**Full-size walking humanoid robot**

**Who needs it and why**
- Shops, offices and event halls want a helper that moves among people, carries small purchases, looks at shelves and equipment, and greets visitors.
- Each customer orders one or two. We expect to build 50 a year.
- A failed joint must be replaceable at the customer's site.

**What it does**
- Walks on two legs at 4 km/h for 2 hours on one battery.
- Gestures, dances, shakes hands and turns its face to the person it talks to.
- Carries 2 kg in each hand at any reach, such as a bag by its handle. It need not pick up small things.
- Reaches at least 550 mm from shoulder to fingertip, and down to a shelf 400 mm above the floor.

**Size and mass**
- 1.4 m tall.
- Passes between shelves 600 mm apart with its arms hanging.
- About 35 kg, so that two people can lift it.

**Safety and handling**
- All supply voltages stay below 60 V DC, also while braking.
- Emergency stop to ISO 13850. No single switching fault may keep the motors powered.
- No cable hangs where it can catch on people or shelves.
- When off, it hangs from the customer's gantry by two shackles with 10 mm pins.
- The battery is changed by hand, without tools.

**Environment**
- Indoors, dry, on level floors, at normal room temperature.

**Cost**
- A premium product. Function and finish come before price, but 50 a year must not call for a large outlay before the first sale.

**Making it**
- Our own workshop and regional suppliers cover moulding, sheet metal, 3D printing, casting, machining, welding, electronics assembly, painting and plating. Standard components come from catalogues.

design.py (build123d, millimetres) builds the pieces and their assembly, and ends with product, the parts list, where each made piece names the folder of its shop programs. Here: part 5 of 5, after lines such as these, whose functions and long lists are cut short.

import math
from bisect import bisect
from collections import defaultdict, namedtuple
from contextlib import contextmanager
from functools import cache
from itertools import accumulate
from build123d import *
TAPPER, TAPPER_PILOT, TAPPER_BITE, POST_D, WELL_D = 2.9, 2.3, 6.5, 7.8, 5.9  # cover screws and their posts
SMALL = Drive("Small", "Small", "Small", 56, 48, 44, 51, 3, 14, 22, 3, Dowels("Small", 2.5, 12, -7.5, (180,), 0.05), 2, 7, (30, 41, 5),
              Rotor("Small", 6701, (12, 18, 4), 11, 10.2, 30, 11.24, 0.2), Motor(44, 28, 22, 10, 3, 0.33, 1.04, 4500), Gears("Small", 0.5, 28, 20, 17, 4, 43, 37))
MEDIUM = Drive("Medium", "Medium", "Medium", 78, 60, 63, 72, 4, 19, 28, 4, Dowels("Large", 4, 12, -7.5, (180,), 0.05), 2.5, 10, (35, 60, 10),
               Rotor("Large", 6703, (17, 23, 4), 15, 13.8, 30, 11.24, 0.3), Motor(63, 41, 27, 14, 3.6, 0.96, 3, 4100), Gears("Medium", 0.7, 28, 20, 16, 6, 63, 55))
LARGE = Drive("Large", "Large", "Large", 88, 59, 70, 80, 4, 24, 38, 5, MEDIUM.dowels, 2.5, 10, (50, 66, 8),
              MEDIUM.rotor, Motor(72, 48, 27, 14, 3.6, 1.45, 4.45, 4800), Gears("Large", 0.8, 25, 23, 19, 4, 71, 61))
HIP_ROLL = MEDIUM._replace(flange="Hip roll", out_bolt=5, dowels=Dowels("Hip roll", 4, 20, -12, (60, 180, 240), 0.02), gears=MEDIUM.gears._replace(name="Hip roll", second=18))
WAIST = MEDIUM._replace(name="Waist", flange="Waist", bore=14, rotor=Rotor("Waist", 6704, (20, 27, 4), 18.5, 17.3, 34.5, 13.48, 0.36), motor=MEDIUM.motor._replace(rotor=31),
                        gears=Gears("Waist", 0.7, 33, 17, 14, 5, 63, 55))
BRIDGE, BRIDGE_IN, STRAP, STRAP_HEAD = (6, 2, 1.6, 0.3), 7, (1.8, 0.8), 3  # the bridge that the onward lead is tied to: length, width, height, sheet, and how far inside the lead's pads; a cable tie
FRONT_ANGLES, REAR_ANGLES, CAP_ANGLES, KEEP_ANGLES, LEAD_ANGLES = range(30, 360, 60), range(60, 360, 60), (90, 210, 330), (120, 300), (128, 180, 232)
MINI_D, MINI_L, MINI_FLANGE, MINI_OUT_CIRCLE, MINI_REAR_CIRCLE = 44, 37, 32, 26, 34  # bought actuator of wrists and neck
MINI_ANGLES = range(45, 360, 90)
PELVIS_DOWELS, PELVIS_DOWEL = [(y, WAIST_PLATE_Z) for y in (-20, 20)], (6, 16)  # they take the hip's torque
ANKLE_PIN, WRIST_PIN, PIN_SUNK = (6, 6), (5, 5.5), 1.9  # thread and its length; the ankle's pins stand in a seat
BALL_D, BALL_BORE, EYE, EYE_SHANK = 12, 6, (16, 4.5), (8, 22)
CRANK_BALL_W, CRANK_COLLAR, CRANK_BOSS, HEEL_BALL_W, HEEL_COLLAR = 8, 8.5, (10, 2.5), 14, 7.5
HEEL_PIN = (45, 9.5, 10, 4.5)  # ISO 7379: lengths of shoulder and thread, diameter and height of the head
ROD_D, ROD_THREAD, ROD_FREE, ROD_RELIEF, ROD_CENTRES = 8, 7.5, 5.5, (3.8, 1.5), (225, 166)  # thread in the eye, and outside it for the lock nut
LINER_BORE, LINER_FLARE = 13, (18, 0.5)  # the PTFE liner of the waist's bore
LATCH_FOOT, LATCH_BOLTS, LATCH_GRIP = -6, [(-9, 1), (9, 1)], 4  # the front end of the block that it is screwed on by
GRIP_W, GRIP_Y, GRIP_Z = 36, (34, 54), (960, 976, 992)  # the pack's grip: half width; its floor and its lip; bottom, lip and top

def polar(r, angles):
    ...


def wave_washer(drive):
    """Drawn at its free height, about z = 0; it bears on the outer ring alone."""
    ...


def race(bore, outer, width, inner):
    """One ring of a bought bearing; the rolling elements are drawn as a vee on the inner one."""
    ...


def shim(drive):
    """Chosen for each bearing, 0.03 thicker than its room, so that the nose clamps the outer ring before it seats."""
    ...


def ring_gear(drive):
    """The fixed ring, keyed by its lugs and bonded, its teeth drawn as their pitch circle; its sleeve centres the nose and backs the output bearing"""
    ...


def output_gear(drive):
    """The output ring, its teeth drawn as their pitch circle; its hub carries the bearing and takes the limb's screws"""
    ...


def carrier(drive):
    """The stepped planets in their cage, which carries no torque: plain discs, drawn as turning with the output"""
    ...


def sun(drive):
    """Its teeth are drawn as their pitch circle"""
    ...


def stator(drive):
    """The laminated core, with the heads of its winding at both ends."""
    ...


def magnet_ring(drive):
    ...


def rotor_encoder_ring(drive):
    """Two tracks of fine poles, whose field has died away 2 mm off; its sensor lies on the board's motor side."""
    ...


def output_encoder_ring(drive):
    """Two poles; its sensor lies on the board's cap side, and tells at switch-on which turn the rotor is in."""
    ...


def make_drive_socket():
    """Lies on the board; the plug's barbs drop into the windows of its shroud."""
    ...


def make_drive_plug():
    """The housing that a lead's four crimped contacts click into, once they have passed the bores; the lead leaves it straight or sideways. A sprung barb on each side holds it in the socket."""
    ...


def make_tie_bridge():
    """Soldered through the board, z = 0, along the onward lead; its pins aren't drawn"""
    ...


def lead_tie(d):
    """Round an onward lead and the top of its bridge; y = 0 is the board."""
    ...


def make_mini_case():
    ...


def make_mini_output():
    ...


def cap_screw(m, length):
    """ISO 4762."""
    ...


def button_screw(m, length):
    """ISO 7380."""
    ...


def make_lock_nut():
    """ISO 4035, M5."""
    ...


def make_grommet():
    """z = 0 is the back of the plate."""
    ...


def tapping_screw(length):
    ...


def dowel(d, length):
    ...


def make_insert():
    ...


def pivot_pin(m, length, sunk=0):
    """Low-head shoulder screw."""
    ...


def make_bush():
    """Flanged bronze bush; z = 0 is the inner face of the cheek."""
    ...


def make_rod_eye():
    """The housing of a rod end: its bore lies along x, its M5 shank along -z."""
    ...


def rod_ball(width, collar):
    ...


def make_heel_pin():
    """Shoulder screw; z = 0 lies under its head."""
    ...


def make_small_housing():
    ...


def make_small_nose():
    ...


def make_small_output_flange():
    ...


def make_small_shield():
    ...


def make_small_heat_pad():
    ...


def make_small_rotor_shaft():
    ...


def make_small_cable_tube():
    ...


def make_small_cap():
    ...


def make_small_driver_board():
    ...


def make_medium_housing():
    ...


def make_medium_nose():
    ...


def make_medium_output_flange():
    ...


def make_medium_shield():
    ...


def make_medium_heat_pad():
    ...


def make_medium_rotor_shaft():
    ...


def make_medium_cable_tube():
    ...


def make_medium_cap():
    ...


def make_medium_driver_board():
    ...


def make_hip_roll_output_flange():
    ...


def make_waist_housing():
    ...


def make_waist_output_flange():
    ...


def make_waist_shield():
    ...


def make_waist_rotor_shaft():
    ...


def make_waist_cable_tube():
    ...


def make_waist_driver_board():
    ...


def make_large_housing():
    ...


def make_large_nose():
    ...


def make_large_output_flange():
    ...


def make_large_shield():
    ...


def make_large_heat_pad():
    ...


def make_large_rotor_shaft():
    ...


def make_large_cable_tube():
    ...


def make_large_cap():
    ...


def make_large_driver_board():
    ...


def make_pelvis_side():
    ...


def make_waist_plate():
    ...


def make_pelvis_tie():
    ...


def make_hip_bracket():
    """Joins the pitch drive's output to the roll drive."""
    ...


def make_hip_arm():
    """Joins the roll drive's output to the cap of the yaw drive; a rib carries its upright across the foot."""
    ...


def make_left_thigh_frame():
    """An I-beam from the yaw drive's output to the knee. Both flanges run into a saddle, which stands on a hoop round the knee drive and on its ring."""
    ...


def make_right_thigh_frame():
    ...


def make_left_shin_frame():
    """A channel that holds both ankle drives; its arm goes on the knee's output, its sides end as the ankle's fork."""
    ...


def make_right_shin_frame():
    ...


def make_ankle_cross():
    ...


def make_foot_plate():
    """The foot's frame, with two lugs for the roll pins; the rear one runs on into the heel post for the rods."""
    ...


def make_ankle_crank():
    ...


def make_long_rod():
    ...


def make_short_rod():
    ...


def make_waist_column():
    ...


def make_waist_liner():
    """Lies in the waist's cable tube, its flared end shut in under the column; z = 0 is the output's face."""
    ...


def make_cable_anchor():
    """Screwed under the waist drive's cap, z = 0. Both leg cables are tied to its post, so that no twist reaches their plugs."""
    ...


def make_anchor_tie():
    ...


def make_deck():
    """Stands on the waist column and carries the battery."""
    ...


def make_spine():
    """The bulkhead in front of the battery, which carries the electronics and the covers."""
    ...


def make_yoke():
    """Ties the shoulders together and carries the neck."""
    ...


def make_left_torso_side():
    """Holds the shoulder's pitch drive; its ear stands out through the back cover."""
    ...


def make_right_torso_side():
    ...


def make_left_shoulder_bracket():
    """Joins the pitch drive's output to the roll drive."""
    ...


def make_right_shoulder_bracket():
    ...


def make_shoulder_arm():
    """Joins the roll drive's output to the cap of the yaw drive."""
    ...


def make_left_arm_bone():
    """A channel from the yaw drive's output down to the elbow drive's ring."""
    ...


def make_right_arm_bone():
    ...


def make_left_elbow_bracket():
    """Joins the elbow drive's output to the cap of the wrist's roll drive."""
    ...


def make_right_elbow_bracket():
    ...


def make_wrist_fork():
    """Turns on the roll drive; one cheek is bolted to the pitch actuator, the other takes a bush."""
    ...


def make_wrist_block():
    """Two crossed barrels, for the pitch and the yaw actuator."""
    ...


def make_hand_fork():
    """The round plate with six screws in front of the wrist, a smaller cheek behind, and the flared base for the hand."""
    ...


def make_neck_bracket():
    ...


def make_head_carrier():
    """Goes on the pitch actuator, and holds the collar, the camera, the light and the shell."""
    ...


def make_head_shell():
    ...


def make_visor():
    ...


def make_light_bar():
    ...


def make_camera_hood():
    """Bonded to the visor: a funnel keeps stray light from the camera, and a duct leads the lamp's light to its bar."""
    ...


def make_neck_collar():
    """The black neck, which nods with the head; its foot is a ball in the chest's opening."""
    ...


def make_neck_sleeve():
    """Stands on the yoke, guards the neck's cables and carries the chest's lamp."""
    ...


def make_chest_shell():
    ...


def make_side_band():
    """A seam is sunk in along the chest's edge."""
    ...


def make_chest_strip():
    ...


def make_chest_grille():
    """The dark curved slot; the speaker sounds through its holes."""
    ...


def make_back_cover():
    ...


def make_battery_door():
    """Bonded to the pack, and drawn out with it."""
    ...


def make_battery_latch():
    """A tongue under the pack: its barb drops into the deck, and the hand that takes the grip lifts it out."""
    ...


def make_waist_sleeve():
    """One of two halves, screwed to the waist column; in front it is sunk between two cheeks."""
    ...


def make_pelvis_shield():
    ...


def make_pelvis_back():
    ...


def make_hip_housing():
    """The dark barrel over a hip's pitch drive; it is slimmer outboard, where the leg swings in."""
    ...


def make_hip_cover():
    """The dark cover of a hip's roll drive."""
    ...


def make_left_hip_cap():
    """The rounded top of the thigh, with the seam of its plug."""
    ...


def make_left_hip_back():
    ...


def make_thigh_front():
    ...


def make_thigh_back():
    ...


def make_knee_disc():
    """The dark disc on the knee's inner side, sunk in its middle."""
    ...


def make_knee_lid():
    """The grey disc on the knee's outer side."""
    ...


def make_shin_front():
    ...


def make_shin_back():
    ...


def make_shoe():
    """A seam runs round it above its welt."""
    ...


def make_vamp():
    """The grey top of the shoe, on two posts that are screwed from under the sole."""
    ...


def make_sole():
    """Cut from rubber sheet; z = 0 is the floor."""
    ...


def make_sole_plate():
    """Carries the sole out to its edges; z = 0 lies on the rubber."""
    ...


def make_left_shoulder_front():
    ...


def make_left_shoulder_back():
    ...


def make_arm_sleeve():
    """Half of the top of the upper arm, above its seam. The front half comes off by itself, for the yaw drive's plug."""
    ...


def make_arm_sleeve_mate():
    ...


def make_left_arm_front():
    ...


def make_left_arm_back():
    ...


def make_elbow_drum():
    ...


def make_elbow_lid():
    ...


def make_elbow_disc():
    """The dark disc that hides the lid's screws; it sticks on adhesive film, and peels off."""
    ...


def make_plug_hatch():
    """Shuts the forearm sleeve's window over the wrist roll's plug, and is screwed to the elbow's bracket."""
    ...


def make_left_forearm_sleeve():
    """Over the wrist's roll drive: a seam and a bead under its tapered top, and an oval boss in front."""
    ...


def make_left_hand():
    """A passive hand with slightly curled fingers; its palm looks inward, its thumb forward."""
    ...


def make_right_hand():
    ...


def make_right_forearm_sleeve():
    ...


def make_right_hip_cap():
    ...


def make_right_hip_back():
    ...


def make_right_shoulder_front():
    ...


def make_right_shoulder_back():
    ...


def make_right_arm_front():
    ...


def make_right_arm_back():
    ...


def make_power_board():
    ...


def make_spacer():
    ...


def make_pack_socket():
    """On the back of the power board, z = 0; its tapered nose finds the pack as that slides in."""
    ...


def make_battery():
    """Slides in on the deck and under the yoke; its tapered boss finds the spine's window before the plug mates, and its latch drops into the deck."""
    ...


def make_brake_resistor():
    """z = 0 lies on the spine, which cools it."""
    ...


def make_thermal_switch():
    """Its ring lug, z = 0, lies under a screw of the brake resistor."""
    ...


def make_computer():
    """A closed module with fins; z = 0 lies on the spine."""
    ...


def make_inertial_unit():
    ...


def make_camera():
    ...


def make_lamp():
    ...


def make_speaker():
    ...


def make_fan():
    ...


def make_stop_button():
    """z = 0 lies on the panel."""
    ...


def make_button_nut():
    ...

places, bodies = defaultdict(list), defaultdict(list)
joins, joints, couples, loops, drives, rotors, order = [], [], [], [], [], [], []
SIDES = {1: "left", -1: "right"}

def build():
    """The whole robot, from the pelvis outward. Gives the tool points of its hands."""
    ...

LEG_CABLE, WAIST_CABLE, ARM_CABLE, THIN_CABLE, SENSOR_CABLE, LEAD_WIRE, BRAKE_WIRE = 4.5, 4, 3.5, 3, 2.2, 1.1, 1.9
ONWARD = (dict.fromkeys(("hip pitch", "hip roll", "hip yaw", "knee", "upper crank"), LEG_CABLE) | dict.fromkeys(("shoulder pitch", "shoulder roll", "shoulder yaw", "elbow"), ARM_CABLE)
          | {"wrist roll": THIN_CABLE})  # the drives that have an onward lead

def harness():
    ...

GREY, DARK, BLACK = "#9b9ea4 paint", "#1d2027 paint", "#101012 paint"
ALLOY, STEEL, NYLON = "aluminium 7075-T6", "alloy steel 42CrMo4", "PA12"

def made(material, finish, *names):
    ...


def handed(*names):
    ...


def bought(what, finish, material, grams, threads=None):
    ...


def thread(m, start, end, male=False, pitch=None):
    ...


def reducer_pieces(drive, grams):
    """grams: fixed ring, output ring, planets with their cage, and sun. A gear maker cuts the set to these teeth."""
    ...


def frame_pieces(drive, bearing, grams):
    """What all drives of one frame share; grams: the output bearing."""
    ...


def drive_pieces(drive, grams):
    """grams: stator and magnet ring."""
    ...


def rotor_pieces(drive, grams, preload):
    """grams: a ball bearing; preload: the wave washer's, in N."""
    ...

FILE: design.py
def piece_list():
    pieces = frame_pieces(SMALL, "RAU3005", 21) | frame_pieces(MEDIUM, "CRBH3510AUU", 130) | frame_pieces(LARGE, "CRBS508AUU", 84)
    pieces |= drive_pieces(SMALL, (75, 15)) | drive_pieces(MEDIUM, (200, 70)) | drive_pieces(WAIST, (200, 52)) | drive_pieces(LARGE, (255, 120))
    pieces |= rotor_pieces(SMALL, 3.1, 10) | rotor_pieces(LARGE, 4.4, 15) | rotor_pieces(WAIST, 5.7, 15)
    for drive, grams in ((SMALL, (39, 34, 27, 2)), (MEDIUM, (103, 107, 82, 6)), (HIP_ROLL, (103, 98, 85, 6)), (WAIST, (106, 101, 58, 8)), (LARGE, (129, 145, 114, 7))):
        pieces |= reducer_pieces(drive, grams)
    pieces |= {f"{pins.name} dowel": {"bought": f"ISO2338 {pins.d}x{pins.length}"} for pins in (SMALL.dowels, LARGE.dowels)}
    pieces |= {"Hip roll dowel": bought("hardened dowel pin {0.d} m6 x {0.length}, ISO 8734".format(HIP_ROLL.dowels), "steel", "steel", 2)} | made(ALLOY, "aluminium", "Hip roll output flange")
    pieces |= {name: bought(f"cable tie {STRAP[0]} wide, heat stabilised", "black plastic", "PA6", 0.1) for name in ("Anchor tie", *[f"Lead tie {d}" for d in ONWARD.values()])}
    pieces |= made(ALLOY, "black anodised aluminium", "Pelvis side", "Waist plate", "Pelvis tie", "Waist column", *handed("thigh frame"))
    pieces |= made(ALLOY, BLACK, "Hip bracket", "Hip arm", "Foot plate", "Sole plate", "Neck bracket", *handed("shin frame"))
    pieces |= made(ALLOY, "aluminium", "Ankle crank", "Deck", "Spine", "Yoke", "Shoulder arm", "Head carrier", *handed("torso side", "shoulder bracket", "arm bone"))
    pieces |= made(ALLOY, GREY, "Wrist fork", "Wrist block", "Hand fork", *handed("elbow bracket"))
    pieces |= made(STEEL, "blackened steel", "Ankle cross", "Long rod", "Short rod")
    pieces |= made(NYLON, GREY, "Head shell", "Chest shell", "Back cover", "Battery door", "Pelvis shield", "Pelvis back", "Thigh front", "Thigh back", "Knee lid", "Shin front", "Shin back", "Vamp",
                   "Arm sleeve", "Arm sleeve mate", "Plug hatch", "Elbow drum", "Elbow lid", *handed("hip cap", "hip back", "shoulder front", "shoulder back", "arm front", "arm back", "forearm sleeve"))
    pieces |= made(NYLON, DARK, "Side band", "Hip housing", "Hip cover", "Knee disc", "Elbow disc")
    pieces |= made(NYLON, BLACK, "Battery latch", "Cable anchor", "Camera hood", "Neck collar", "Neck sleeve", "Chest grille", "Waist sleeve", "Shoe", *handed("hand"))
    pieces |= made("resin", "#070b12 plastic", "Visor") | made("resin", "#7fe8e0 plastic", "Light bar", "Chest strip")
    pieces |= made("rubber NR", "black rubber", "Sole") | made("FR4", "green", "Power board")
    actuator = "planetary joint actuator 44 x 37 with driver and two encoders, 48 V, 3.5 N m rated, 9.7 N m peak"
    crank_end, heel_end = "rod end, bore 6, shank M5, ball 8 wide", "high-misalignment rod end, bore 6, shank M5, ball 14 wide"
    eye = [thread(5, (0, 0, -EYE_SHANK[1]), (0, 0, ROD_THREAD + 2.5 - EYE_SHANK[1]))]
    pieces |= {
        "Mini actuator case": bought(actuator, "black anodised aluminium", "aluminium", 215, [thread(3, (x, y, -MINI_L), (x, y, 7 - MINI_L)) for x, y in polar(MINI_REAR_CIRCLE / 2, MINI_ANGLES)]),
        "Mini actuator output": bought(actuator, "steel", "steel", 35, [thread(3, (x, y, 0), (x, y, -5.95)) for x, y in polar(MINI_OUT_CIRCLE / 2, FRONT_ANGLES)]),
        "Crank rod end": bought(crank_end, "steel", "steel", 9, eye), "Crank ball": bought(crank_end, "steel", "steel", 4),
        "Heel rod end": bought(heel_end, "steel", "steel", 9, eye), "Heel ball": bought(heel_end, "steel", "steel", 4),
        "Heel pin": bought("shoulder screw 6 x 45, M5, hardened and ground", "blackened steel", "steel", 14, [thread(5, (0, 0, -HEEL_PIN[0]), (0, 0, -sum(HEEL_PIN[:2])), male=True)]),
        "Pelvis dowel": {"bought": "ISO2338 {}x{}".format(*PELVIS_DOWEL)},
        "Ankle pin": bought("low-head shoulder screw 8 x 10, M6, hardened and ground", "blackened steel", "steel", 8, [thread(6, (0, 0, -PIN_SUNK), (0, 0, -PIN_SUNK - ANKLE_PIN[1]), male=True)]),
        "Wrist pin": bought("low-head shoulder screw 8 x 8, M5, hardened and ground", "blackened steel", "steel", 7, [thread(5, (0, 0, 0), (0, 0, -WRIST_PIN[1]), male=True)]),
        "Lock nut": {"bought": "ISO4035 M5"},
        "Grommet": bought("cable grommet for a hole of 10 in plate 5, bore 7, EPDM", "black rubber", "rubber EPDM", 0.5),
        "Pack socket": bought("blind-mate battery plug for boards, 2 poles, 60 V 60 A", "black plastic", "PA6", 6),
        "Bush": bought("flanged bronze bush 8 x 10 x 8", "bronze", "bronze", 2),
        "Drive socket": bought("right-angle hybrid board socket, 2 power poles of 30 A and 2 signal poles, pins cut flush", "black plastic", "PA6", 1.5),
        "Drive plug": bought("hybrid plug housing with 2 power and 2 signal crimp contacts, 3 and 1.5 thick, that click in and come out with a tool", "black plastic", "PA6", 1.5),
        "Tie bridge": bought("through-hole jumper link {} x {} x {}, tinned, pins cut flush".format(*BRIDGE), "steel", "brass", 0.05),
        "Waist liner": bought(f"PTFE cable sleeving {WAIST.bore} x {LINER_BORE}, cut to length, one end flared", "white plastic", "PTFE", 3),
        "Thermal switch": bought("bimetal thermal switch with M3 ring lug, normally closed, opens at 70 C", "white plastic", "PBT", 2),
        "Brake resistor": bought("aluminium-housed resistor 2.2 ohm 50 W", "gold", "aluminium", 32),
        "Spacer": bought("spacer 6 x 3.2 x 6", "black plastic", "PA6", 0.2),
        "Battery": bought("lithium battery pack 13S 46.8 V 9 Ah in a closed case, with protection board, thermistor, on/off button, grip and blind-mate socket", "dark grey plastic", "PC", 3300,
                          [thread(3, (x, y, GRIP_Z[0]), (x, y, GRIP_Z[0] + 8)) for x, y in LATCH_BOLTS]),
        "Computer": bought("eight-core motion computer 12 V 25 W with heat sink, radio, six CAN FD ports, two analogue inputs and two switched 12 V outputs", "black anodised aluminium", "aluminium", 320),
        "Inertial unit": bought("inertial unit 12 V 1 W, CAN FD", "black anodised aluminium", "aluminium", 5),
        "Camera": bought("depth camera with microphone array, USB 5 V 2 W", "black plastic", "aluminium", 45),
        "Lamp": bought("cyan LED module 12 V 1 W, self-adhesive", "white plastic", "FR4", 2),
        "Speaker": bought("box speaker 4 ohm 5 W, self-adhesive", "black plastic", "ABS", 25),
        "Fan": bought("fan 40 x 10, 12 V 1 W", "black plastic", "PBT", 14),
        "Stop button": bought("emergency stop button M16, two normally closed contacts", "red plastic", "PA6", 15, [thread(16, (0, 0, 0), (0, 0, -12), male=True, pitch=1)]),
        "Button nut": bought("panel nut M16 x 1", "black plastic", "PA6", 1, [thread(16, (0, 0, 0), (0, 0, 3), pitch=1)]),
        "Insert M3": {"bought": "INSERT M3x6"}}
    for name in places:
        kind, _, size = name.rpartition(" ")
        if standard := {"Screw": "ISO4762 ", "Button screw": "ISO7380 ", "Cover screw": f"TAPPING {TAPPER}x"}.get(kind):
            pieces[name] = {"bought": standard + size, "finish": "blackened steel"}
    return pieces


def both(**moves):
    return {f"{side} {name.replace('_', ' ')}": value for side in SIDES.values() for name, value in moves.items()}


def stride(lift, other, arm):
    return {f"{lift} hip pitch": -45, f"{lift} knee": 75, f"{lift} ankle pitch": -25, f"{lift} hip roll": 4, f"{other} hip pitch": 0, f"{other} knee": 0, f"{other} ankle pitch": 0, f"{other} hip roll": 0,
            f"{other} shoulder pitch": -35, f"{lift} shoulder pitch": 25, f"{other} elbow": 55, f"{lift} elbow": 25, "waist": arm} | both(shoulder_roll=12)


REST = both(hip_pitch=0, hip_roll=0, knee=0, ankle_pitch=0, shoulder_pitch=0, elbow=0) | {"waist": 0}
SHOW = [
    {"move": stride("left", "right", 10), "seconds": 0.8},
    {"move": stride("right", "left", -10), "seconds": 0.9},
    {"move": REST | {"right shoulder roll": 6, "right shoulder pitch": -35, "right elbow": 55, "right wrist yaw": -15, "neck pitch": 10, "neck yaw": -15, "waist": 12}, "seconds": 0.9},
    {"move": {"right elbow": 38, "right wrist pitch": 20}, "seconds": 0.4},
    {"move": REST | {"right wrist pitch": 0, "right wrist yaw": 0, "left shoulder roll": 75, "left shoulder yaw": -85, "left elbow": 85, "left wrist roll": 60, "neck pitch": -10, "neck yaw": 35}, "seconds": 1},
    {"move": {"left elbow": 50, "left wrist yaw": 25, "left wrist pitch": -25, "right shoulder roll": 60, "right shoulder yaw": -40, "right wrist roll": -60,
              "right hip roll": 25, "right hip yaw": 25, "right knee": 20, "right ankle roll": 15, "left ankle roll": 0, "waist": -25}, "seconds": 0.9},
    {"move": REST | both(shoulder_roll=0, shoulder_yaw=0, wrist_roll=0, wrist_pitch=0, wrist_yaw=0, hip_yaw=0, ankle_roll=0) | {"neck pitch": 0, "neck yaw": 0}, "seconds": 1.1},
]


def copies(name, piece):
    return [place * piece for place in places[name]]


if __name__ == "__main__":
    hands = build()
    assembly = Compound(children=[
        *copies("Waist plate", make_waist_plate()),  # Waist plate
        *copies("Waist housing", make_waist_housing()),  # Waist housing
        *copies("Waist output flange", make_waist_output_flange()),  # Waist output flange

        *copies("Waist ring gear", ring_gear(WAIST)),  # Waist ring gear
        *copies("Waist output gear", output_gear(WAIST)),  # Waist output gear
        *copies("Waist carrier", carrier(WAIST)),  # Waist carrier
        *copies("Waist sun", sun(WAIST)),  # Waist sun
        *copies("Waist shield", make_waist_shield()),  # Waist shield
        *copies("Waist ball outer ring", race(*WAIST.rotor.ball, inner=False)),  # Waist ball outer ring
        *copies("Waist ball inner ring", race(*WAIST.rotor.ball, inner=True)),  # Waist ball inner ring
        *copies("Waist wave washer", wave_washer(WAIST)),  # Waist wave washer
        *copies("Waist rotor shaft", make_waist_rotor_shaft()),  # Waist rotor shaft
        *copies("Waist stator", stator(WAIST)),  # Waist stator
        *copies("Waist magnet ring", magnet_ring(WAIST)),  # Waist magnet ring
        *copies("Waist rotor encoder ring", rotor_encoder_ring(WAIST)),  # Waist rotor encoder ring
        *copies("Waist driver board", make_waist_driver_board()),  # Waist driver board
        *copies("Waist cable tube", make_waist_cable_tube()),  # Waist cable tube
        *copies("Waist output encoder ring", output_encoder_ring(WAIST)),  # Waist output encoder ring
        *copies("Waist liner", make_waist_liner()),  # Waist liner
        *copies("Cable anchor", make_cable_anchor()),  # Cable anchor
        *copies("Anchor tie", make_anchor_tie()),  # Anchor tie
        *copies("Medium housing", make_medium_housing()),  # Medium housing
        *copies("Medium nose", make_medium_nose()),  # Medium nose
        *copies("Medium shim", shim(MEDIUM)),  # Medium shim
        *copies("Medium roller outer ring", race(*MEDIUM.roller, inner=False)),  # Medium roller outer ring
        *copies("Medium roller inner ring", race(*MEDIUM.roller, inner=True)),  # Medium roller inner ring
        *copies("Medium output flange", make_medium_output_flange()),  # Medium output flange
        *copies("Medium ring gear", ring_gear(MEDIUM)),  # Medium ring gear
        *copies("Medium output gear", output_gear(MEDIUM)),  # Medium output gear
        *copies("Medium carrier", carrier(MEDIUM)),  # Medium carrier
        *copies("Medium sun", sun(MEDIUM)),  # Medium sun
        *copies("Medium shield", make_medium_shield()),  # Medium shield
        *copies("Large ball outer ring", race(*LARGE.rotor.ball, inner=False)),  # Large ball outer ring
        *copies("Large ball inner ring", race(*LARGE.rotor.ball, inner=True)),  # Large ball inner ring
        *copies("Large wave washer", wave_washer(LARGE)),  # Large wave washer
        *copies("Medium rotor shaft", make_medium_rotor_shaft()),  # Medium rotor shaft
        *copies("Medium stator", stator(MEDIUM)),  # Medium stator
        *copies("Medium magnet ring", magnet_ring(MEDIUM)),  # Medium magnet ring
        *copies("Large rotor encoder ring", rotor_encoder_ring(LARGE)),  # Large rotor encoder ring
        *copies("Medium heat pad", make_medium_heat_pad()),  # Medium heat pad
        *copies("Medium driver board", make_medium_driver_board()),  # Medium driver board
        *copies("Drive socket", make_drive_socket()),  # Drive socket
        *copies("Drive plug", make_drive_plug()),  # Drive plug
        *copies("Tie bridge", make_tie_bridge()),  # Tie bridge
        *copies("Lead tie 4.5", lead_tie(LEG_CABLE)),  # Lead tie 4.5
        *copies("Lead tie 3.5", lead_tie(ARM_CABLE)),  # Lead tie 3.5
        *copies("Lead tie 3", lead_tie(THIN_CABLE)),  # Lead tie 3
        *copies("Medium cable tube", make_medium_cable_tube()),  # Medium cable tube
        *copies("Large output encoder ring", output_encoder_ring(LARGE)),  # Large output encoder ring
        *copies("Medium cap", make_medium_cap()),  # Medium cap
        *copies("Inertial unit", make_inertial_unit()),  # Inertial unit
        *copies("Pelvis side", make_pelvis_side()),  # Pelvis side
        *copies("Pelvis dowel", dowel(*PELVIS_DOWEL)),  # Pelvis dowel
        *copies("Large housing", make_large_housing()),  # Large housing
        *copies("Large nose", make_large_nose()),  # Large nose
        *copies("Large shim", shim(LARGE)),  # Large shim
        *copies("Large roller outer ring", race(*LARGE.roller, inner=False)),  # Large roller outer ring
        *copies("Large roller inner ring", race(*LARGE.roller, inner=True)),  # Large roller inner ring
        *copies("Large output flange", make_large_output_flange()),  # Large output flange
        *copies("Large dowel", dowel(LARGE.dowels.d, LARGE.dowels.length)),  # Large dowel
        *copies("Large ring gear", ring_gear(LARGE)),  # Large ring gear
        *copies("Large output gear", output_gear(LARGE)),  # Large output gear
        *copies("Large carrier", carrier(LARGE)),  # Large carrier
        *copies("Large sun", sun(LARGE)),  # Large sun
        *copies("Large shield", make_large_shield()),  # Large shield
        *copies("Large rotor shaft", make_large_rotor_shaft()),  # Large rotor shaft
        *copies("Large stator", stator(LARGE)),  # Large stator
        *copies("Large magnet ring", magnet_ring(LARGE)),  # Large magnet ring
        *copies("Large heat pad", make_large_heat_pad()),  # Large heat pad
        *copies("Large driver board", make_large_driver_board()),  # Large driver board
        *copies("Large cable tube", make_large_cable_tube()),  # Large cable tube
        *copies("Large cap", make_large_cap()),  # Large cap
        *copies("Pelvis tie", make_pelvis_tie()),  # Pelvis tie
        *copies("Hip housing", make_hip_housing()),  # Hip housing
        *copies("Hip bracket", make_hip_bracket()),  # Hip bracket
        *copies("Hip roll ring gear", ring_gear(HIP_ROLL)),  # Hip roll ring gear
        *copies("Hip roll output gear", output_gear(HIP_ROLL)),  # Hip roll output gear
        *copies("Hip roll carrier", carrier(HIP_ROLL)),  # Hip roll carrier
        *copies("Hip roll sun", sun(HIP_ROLL)),  # Hip roll sun
        *copies("Hip roll output flange", make_hip_roll_output_flange()),  # Hip roll output flange
        *copies("Hip roll dowel", dowel(HIP_ROLL.dowels.d, HIP_ROLL.dowels.length)),  # Hip roll dowel
        *copies("Hip cover", make_hip_cover()),  # Hip cover
        *copies("Hip arm", make_hip_arm()),  # Hip arm
        *copies("Left thigh frame", make_left_thigh_frame()),  # Left thigh frame
        *copies("Knee disc", make_knee_disc()),  # Knee disc
        *copies("Left shin frame", make_left_shin_frame()),  # Left shin frame
        *copies("Bush", make_bush()),  # Bush
        *copies("Small housing", make_small_housing()),  # Small housing
        *copies("Small nose", make_small_nose()),  # Small nose
        *copies("Small shim", shim(SMALL)),  # Small shim
        *copies("Small roller outer ring", race(*SMALL.roller, inner=False)),  # Small roller outer ring
        *copies("Small roller inner ring", race(*SMALL.roller, inner=True)),  # Small roller inner ring
        *copies("Small output flange", make_small_output_flange()),  # Small output flange
        *copies("Small dowel", dowel(SMALL.dowels.d, SMALL.dowels.length)),  # Small dowel
        *copies("Small ring gear", ring_gear(SMALL)),  # Small ring gear
        *copies("Small output gear", output_gear(SMALL)),  # Small output gear
        *copies("Small carrier", carrier(SMALL)),  # Small carrier
        *copies("Small sun", sun(SMALL)),  # Small sun
        *copies("Small shield", make_small_shield()),  # Small shield
        *copies("Small ball outer ring", race(*SMALL.rotor.ball, inner=False)),  # Small ball outer ring
        *copies("Small ball inner ring", race(*SMALL.rotor.ball, inner=True)),  # Small ball inner ring
        *copies("Small wave washer", wave_washer(SMALL)),  # Small wave washer
        *copies("Small rotor shaft", make_small_rotor_shaft()),  # Small rotor shaft
        *copies("Small stator", stator(SMALL)),  # Small stator
        *copies("Small magnet ring", magnet_ring(SMALL)),  # Small magnet ring
        *copies("Small rotor encoder ring", rotor_encoder_ring(SMALL)),  # Small rotor encoder ring
        *copies("Small heat pad", make_small_heat_pad()),  # Small heat pad
        *copies("Small driver board", make_small_driver_board()),  # Small driver board
        *copies("Small cable tube", make_small_cable_tube()),  # Small cable tube
        *copies("Small output encoder ring", output_encoder_ring(SMALL)),  # Small output encoder ring
        *copies("Small cap", make_small_cap()),  # Small cap
        *copies("Ankle crank", make_ankle_crank()),  # Ankle crank
        *copies("Foot plate", make_foot_plate()),  # Foot plate
        *copies("Ankle cross", make_ankle_cross()),  # Ankle cross
        *copies("Ankle pin", pivot_pin(*ANKLE_PIN, PIN_SUNK)),  # Ankle pin
        *copies("Long rod", make_long_rod()),  # Long rod
        *copies("Lock nut", make_lock_nut()),  # Lock nut
        *copies("Crank rod end", make_rod_eye()),  # Crank rod end
        *copies("Crank ball", rod_ball(CRANK_BALL_W, CRANK_COLLAR)),  # Crank ball
        *copies("Heel rod end", make_rod_eye()),  # Heel rod end
        *copies("Heel ball", rod_ball(HEEL_BALL_W, HEEL_COLLAR)),  # Heel ball
        *copies("Short rod", make_short_rod()),  # Short rod
        *copies("Heel pin", make_heel_pin()),  # Heel pin
        *copies("Shoe", make_shoe()),  # Shoe
        *copies("Sole plate", make_sole_plate()),  # Sole plate
        *copies("Sole", make_sole()),  # Sole
        *copies("Vamp", make_vamp()),  # Vamp
        *copies("Knee lid", make_knee_lid()),  # Knee lid
        *copies("Left hip cap", make_left_hip_cap()),  # Left hip cap
        *copies("Left hip back", make_left_hip_back()),  # Left hip back
        *copies("Thigh front", make_thigh_front()),  # Thigh front
        *copies("Thigh back", make_thigh_back()),  # Thigh back
        *copies("Shin front", make_shin_front()),  # Shin front
        *copies("Shin back", make_shin_back()),  # Shin back
        *copies("Right thigh frame", make_right_thigh_frame()),  # Right thigh frame
        *copies("Right shin frame", make_right_shin_frame()),  # Right shin frame
        *copies("Right hip cap", make_right_hip_cap()),  # Right hip cap
        *copies("Right hip back", make_right_hip_back()),  # Right hip back
        *copies("Waist column", make_waist_column()),  # Waist column
        *copies("Pelvis shield", make_pelvis_shield()),  # Pelvis shield
        *copies("Pelvis back", make_pelvis_back()),  # Pelvis back
        *copies("Waist sleeve", make_waist_sleeve()),  # Waist sleeve
        *copies("Deck", make_deck()),  # Deck
        *copies("Left torso side", make_left_torso_side()),  # Left torso side
        *copies("Right torso side", make_right_torso_side()),  # Right torso side
        *copies("Spine", make_spine()),  # Spine
        *copies("Yoke", make_yoke()),  # Yoke
        *copies("Mini actuator case", make_mini_case()),  # Mini actuator case
        *copies("Mini actuator output", make_mini_output()),  # Mini actuator output
        *copies("Spacer", make_spacer()),  # Spacer
        *copies("Power board", make_power_board()),  # Power board
        *copies("Pack socket", make_pack_socket()),  # Pack socket
        *copies("Computer", make_computer()),  # Computer
        *copies("Brake resistor", make_brake_resistor()),  # Brake resistor
        *copies("Thermal switch", make_thermal_switch()),  # Thermal switch
        *copies("Speaker", make_speaker()),  # Speaker
        *copies("Neck sleeve", make_neck_sleeve()),  # Neck sleeve
        *copies("Lamp", make_lamp()),  # Lamp
        *copies("Neck bracket", make_neck_bracket()),  # Neck bracket
        *copies("Head carrier", make_head_carrier()),  # Head carrier
        *copies("Neck collar", make_neck_collar()),  # Neck collar
        *copies("Grommet", make_grommet()),  # Grommet
        *copies("Camera", make_camera()),  # Camera
        *copies("Head shell", make_head_shell()),  # Head shell
        *copies("Visor", make_visor()),  # Visor
        *copies("Light bar", make_light_bar()),  # Light bar
        *copies("Camera hood", make_camera_hood()),  # Camera hood
        *copies("Left shoulder bracket", make_left_shoulder_bracket()),  # Left shoulder bracket
        *copies("Shoulder arm", make_shoulder_arm()),  # Shoulder arm
        *copies("Arm sleeve", make_arm_sleeve()),  # Arm sleeve
        *copies("Arm sleeve mate", make_arm_sleeve_mate()),  # Arm sleeve mate
        *copies("Left arm bone", make_left_arm_bone()),  # Left arm bone
        *copies("Elbow drum", make_elbow_drum()),  # Elbow drum
        *copies("Left elbow bracket", make_left_elbow_bracket()),  # Left elbow bracket
        *copies("Left forearm sleeve", make_left_forearm_sleeve()),  # Left forearm sleeve
        *copies("Plug hatch", make_plug_hatch()),  # Plug hatch
        *copies("Wrist fork", make_wrist_fork()),  # Wrist fork
        *copies("Wrist block", make_wrist_block()),  # Wrist block
        *copies("Wrist pin", pivot_pin(*WRIST_PIN)),  # Wrist pin
        *copies("Left hand", make_left_hand()),  # Left hand
        *copies("Insert M3", make_insert()),  # Insert M3
        *copies("Hand fork", make_hand_fork()),  # Hand fork
        *copies("Elbow lid", make_elbow_lid()),  # Elbow lid
        *copies("Elbow disc", make_elbow_disc()),  # Elbow disc
        *copies("Left arm front", make_left_arm_front()),  # Left arm front
        *copies("Left arm back", make_left_arm_back()),  # Left arm back
        *copies("Left shoulder front", make_left_shoulder_front()),  # Left shoulder front
        *copies("Left shoulder back", make_left_shoulder_back()),  # Left shoulder back
        *copies("Right shoulder bracket", make_right_shoulder_bracket()),  # Right shoulder bracket
        *copies("Right arm bone", make_right_arm_bone()),  # Right arm bone
        *copies("Right elbow bracket", make_right_elbow_bracket()),  # Right elbow bracket
        *copies("Right forearm sleeve", make_right_forearm_sleeve()),  # Right forearm sleeve
        *copies("Right hand", make_right_hand()),  # Right hand
        *copies("Right arm front", make_right_arm_front()),  # Right arm front
        *copies("Right arm back", make_right_arm_back()),  # Right arm back
        *copies("Right shoulder front", make_right_shoulder_front()),  # Right shoulder front
        *copies("Right shoulder back", make_right_shoulder_back()),  # Right shoulder back
        *copies("Chest shell", make_chest_shell()),  # Chest shell
        *copies("Side band", make_side_band()),  # Side band
        *copies("Chest strip", make_chest_strip()),  # Chest strip
        *copies("Chest grille", make_chest_grille()),  # Chest grille
        *copies("Back cover", make_back_cover()),  # Back cover
        *copies("Fan", make_fan()),  # Fan
        *copies("Stop button", make_stop_button()),  # Stop button
        *copies("Button nut", make_button_nut()),  # Button nut
        *copies("Battery", make_battery()),  # Battery
        *copies("Battery latch", make_battery_latch()),  # Battery latch
        *copies("Battery door", make_battery_door()),  # Battery door
        *copies("Button screw M3x16", button_screw(3, 16)),  # Button screw M3x16
        *copies("Button screw M3x6", button_screw(3, 6)),  # Button screw M3x6
        *copies("Button screw M3x8", button_screw(3, 8)),  # Button screw M3x8
        *copies("Button screw M4x10", button_screw(4, 10)),  # Button screw M4x10
        *copies("Button screw M4x16", button_screw(4, 16)),  # Button screw M4x16
        *copies("Button screw M5x16", button_screw(5, 16)),  # Button screw M5x16
        *copies("Button screw M6x16", button_screw(6, 16)),  # Button screw M6x16
        *copies("Cover screw 13", tapping_screw(13)),  # Cover screw 13
        *copies("Cover screw 16", tapping_screw(16)),  # Cover screw 16
        *copies("Cover screw 19", tapping_screw(19)),  # Cover screw 19
        *copies("Cover screw 25", tapping_screw(25)),  # Cover screw 25
        *copies("Cover screw 32", tapping_screw(32)),  # Cover screw 32
        *copies("Screw M2.5x8", cap_screw(2.5, 8)),  # Screw M2.5x8
        *copies("Screw M2.5x12", cap_screw(2.5, 12)),  # Screw M2.5x12
        *copies("Screw M2x5", cap_screw(2, 5)),  # Screw M2x5
        *copies("Screw M2x10", cap_screw(2, 10)),  # Screw M2x10
        *copies("Screw M2x6", cap_screw(2, 6)),  # Screw M2x6
        *copies("Screw M3x10", cap_screw(3, 10)),  # Screw M3x10
        *copies("Screw M3x12", cap_screw(3, 12)),  # Screw M3x12
        *copies("Screw M3x14", cap_screw(3, 14)),  # Screw M3x14
        *copies("Screw M3x16", cap_screw(3, 16)),  # Screw M3x16
        *copies("Screw M3x20", cap_screw(3, 20)),  # Screw M3x20
        *copies("Screw M3x8", cap_screw(3, 8)),  # Screw M3x8
        *copies("Screw M4x10", cap_screw(4, 10)),  # Screw M4x10
        *copies("Screw M4x16", cap_screw(4, 16)),  # Screw M4x16
        *copies("Screw M4x20", cap_screw(4, 20)),  # Screw M4x20
        *copies("Screw M4x25", cap_screw(4, 25)),  # Screw M4x25
        *copies("Screw M4x8", cap_screw(4, 8)),  # Screw M4x8
        *copies("Screw M5x14", cap_screw(5, 14)),  # Screw M5x14
        *copies("Screw M5x20", cap_screw(5, 20)),  # Screw M5x20
    ])

    product = {
        "name": "Walking humanoid robot",
        "yearly": 50,
        "pieces": piece_list(),
        "bodies": dict(bodies),
        "joins": joins,
        "joints": joints,
        "loops": loops,
        "couples": couples,
        "drives": drives,
        "tools": hands,
        "balances": True,
        # Pack, 46.8 V (54.6 full), 60 A peak, switched by its own button and charged outside the robot: it slides onto the plug on the back of the power board, which has a 60 A fuse.
        # Motor rail, 46.8 V, 60 A peak: from the pack through two MOSFET switches in series. Each is fed by its own output of the computer through its own contact in the stop button, so either
        # cuts all 29 drives; logic stays on. Before each start the computer proves both: with both off the point between them is under 2 V, and with only the first on the motor rail stays under 2 V.
        # Above 57.7 V the board's chopper, which rests off, puts the brake resistor across this rail: 26 A, 1.5 kW, against 70 J from a squat. If it sticks, its own slow 5 A fuse opens in about
        # half a second, with the resistor 25 K warmer; at 70 C the thermal switch on the resistor opens the first motor switch.
        # Each driver board watches this rail too: it feeds back less from 58.5 V, and nothing from 59 V.
        # Logic rail, 12 V, 5 A: the board's step-down converter, ahead of the switches. It feeds the computer (2.1 A) and, behind a 0.5 A fuse each, the inertial unit, and the fan with both lamps.
        # Each driver board makes its own 10 V, 5 V and 3.3 V, drives its motor through three half bridges, and reads both encoders and the winding's thermistor; the mini actuators have theirs inside.
        # Peak torque takes 58 A of phase current in a large drive, 33 A in a medium and 13 A in a small one. Each driver holds what it draws from the rail to 20, 12 and 5 A: rated torque
        # at full speed, peak torque at a third of it. The computer shares out each limb's current within its fuse.
        # No joint has a brake: without power the robot sinks down, so it is hung by its ears for starting and for a change of pack. The stator's leads pass the shield to the board, and aren't drawn
        # Each leg, 2 x AWG 16 in FEP and a CAN FD pair, hybrid plugs, fused 30 A: board, waist bore, hip pitch, hip roll, hip yaw, knee, upper and lower ankle drive.
        # Each arm, 2 x AWG 20 and a CAN FD pair, fused 10 A: board, shoulder pitch, roll and yaw, elbow, wrist roll; then 2 x AWG 22 to wrist pitch and yaw.
        # Waist, 2 x AWG 18 and CAN FD, hybrid plugs, fused 15 A. Neck, 2 x AWG 22 on the same bus, fused 5 A: board, neck yaw, neck pitch. Inertial unit: 12 V and a bus of its own, through the waist's bore.
        # The computer's cable carries its 12 V, the six buses, the two permits and the two read-back lines. Camera and microphones: USB, 5 V 0.4 A, from the computer. Speaker: the computer's amplifier.
        # Each drive has one socket, and an onward lead that is soldered and tied to its board, runs through its bore and ends in the next drive's plug; the last of a limb has 120 ohms in its place.
        # A lead passes the bores with its four crimped contacts bare, 6 across; they click into the plug's housing afterwards, and come out again with a tool.
        # The waist's four cables fill 36 % of its PTFE liner. They are threaded, plugged and tied on the bench before the pelvis is closed, and get their upper housings once the column is on.
        # The wrist's lead lies in a slack loop in the fork, which is drawn out as the wrist pitches.
        # A cable is loose FEP wires in a braid, which guards them at the edges, and is tied down beside each plug. It is drawn as one round cord, without the ties at its plugs
        "cables": harness(),
        "order": order,
        "show": SHOW,
        "spec": {"size": [None, None, 1400], "grams": 35000, "volts": 46.8, "run_hours": 2},
    }
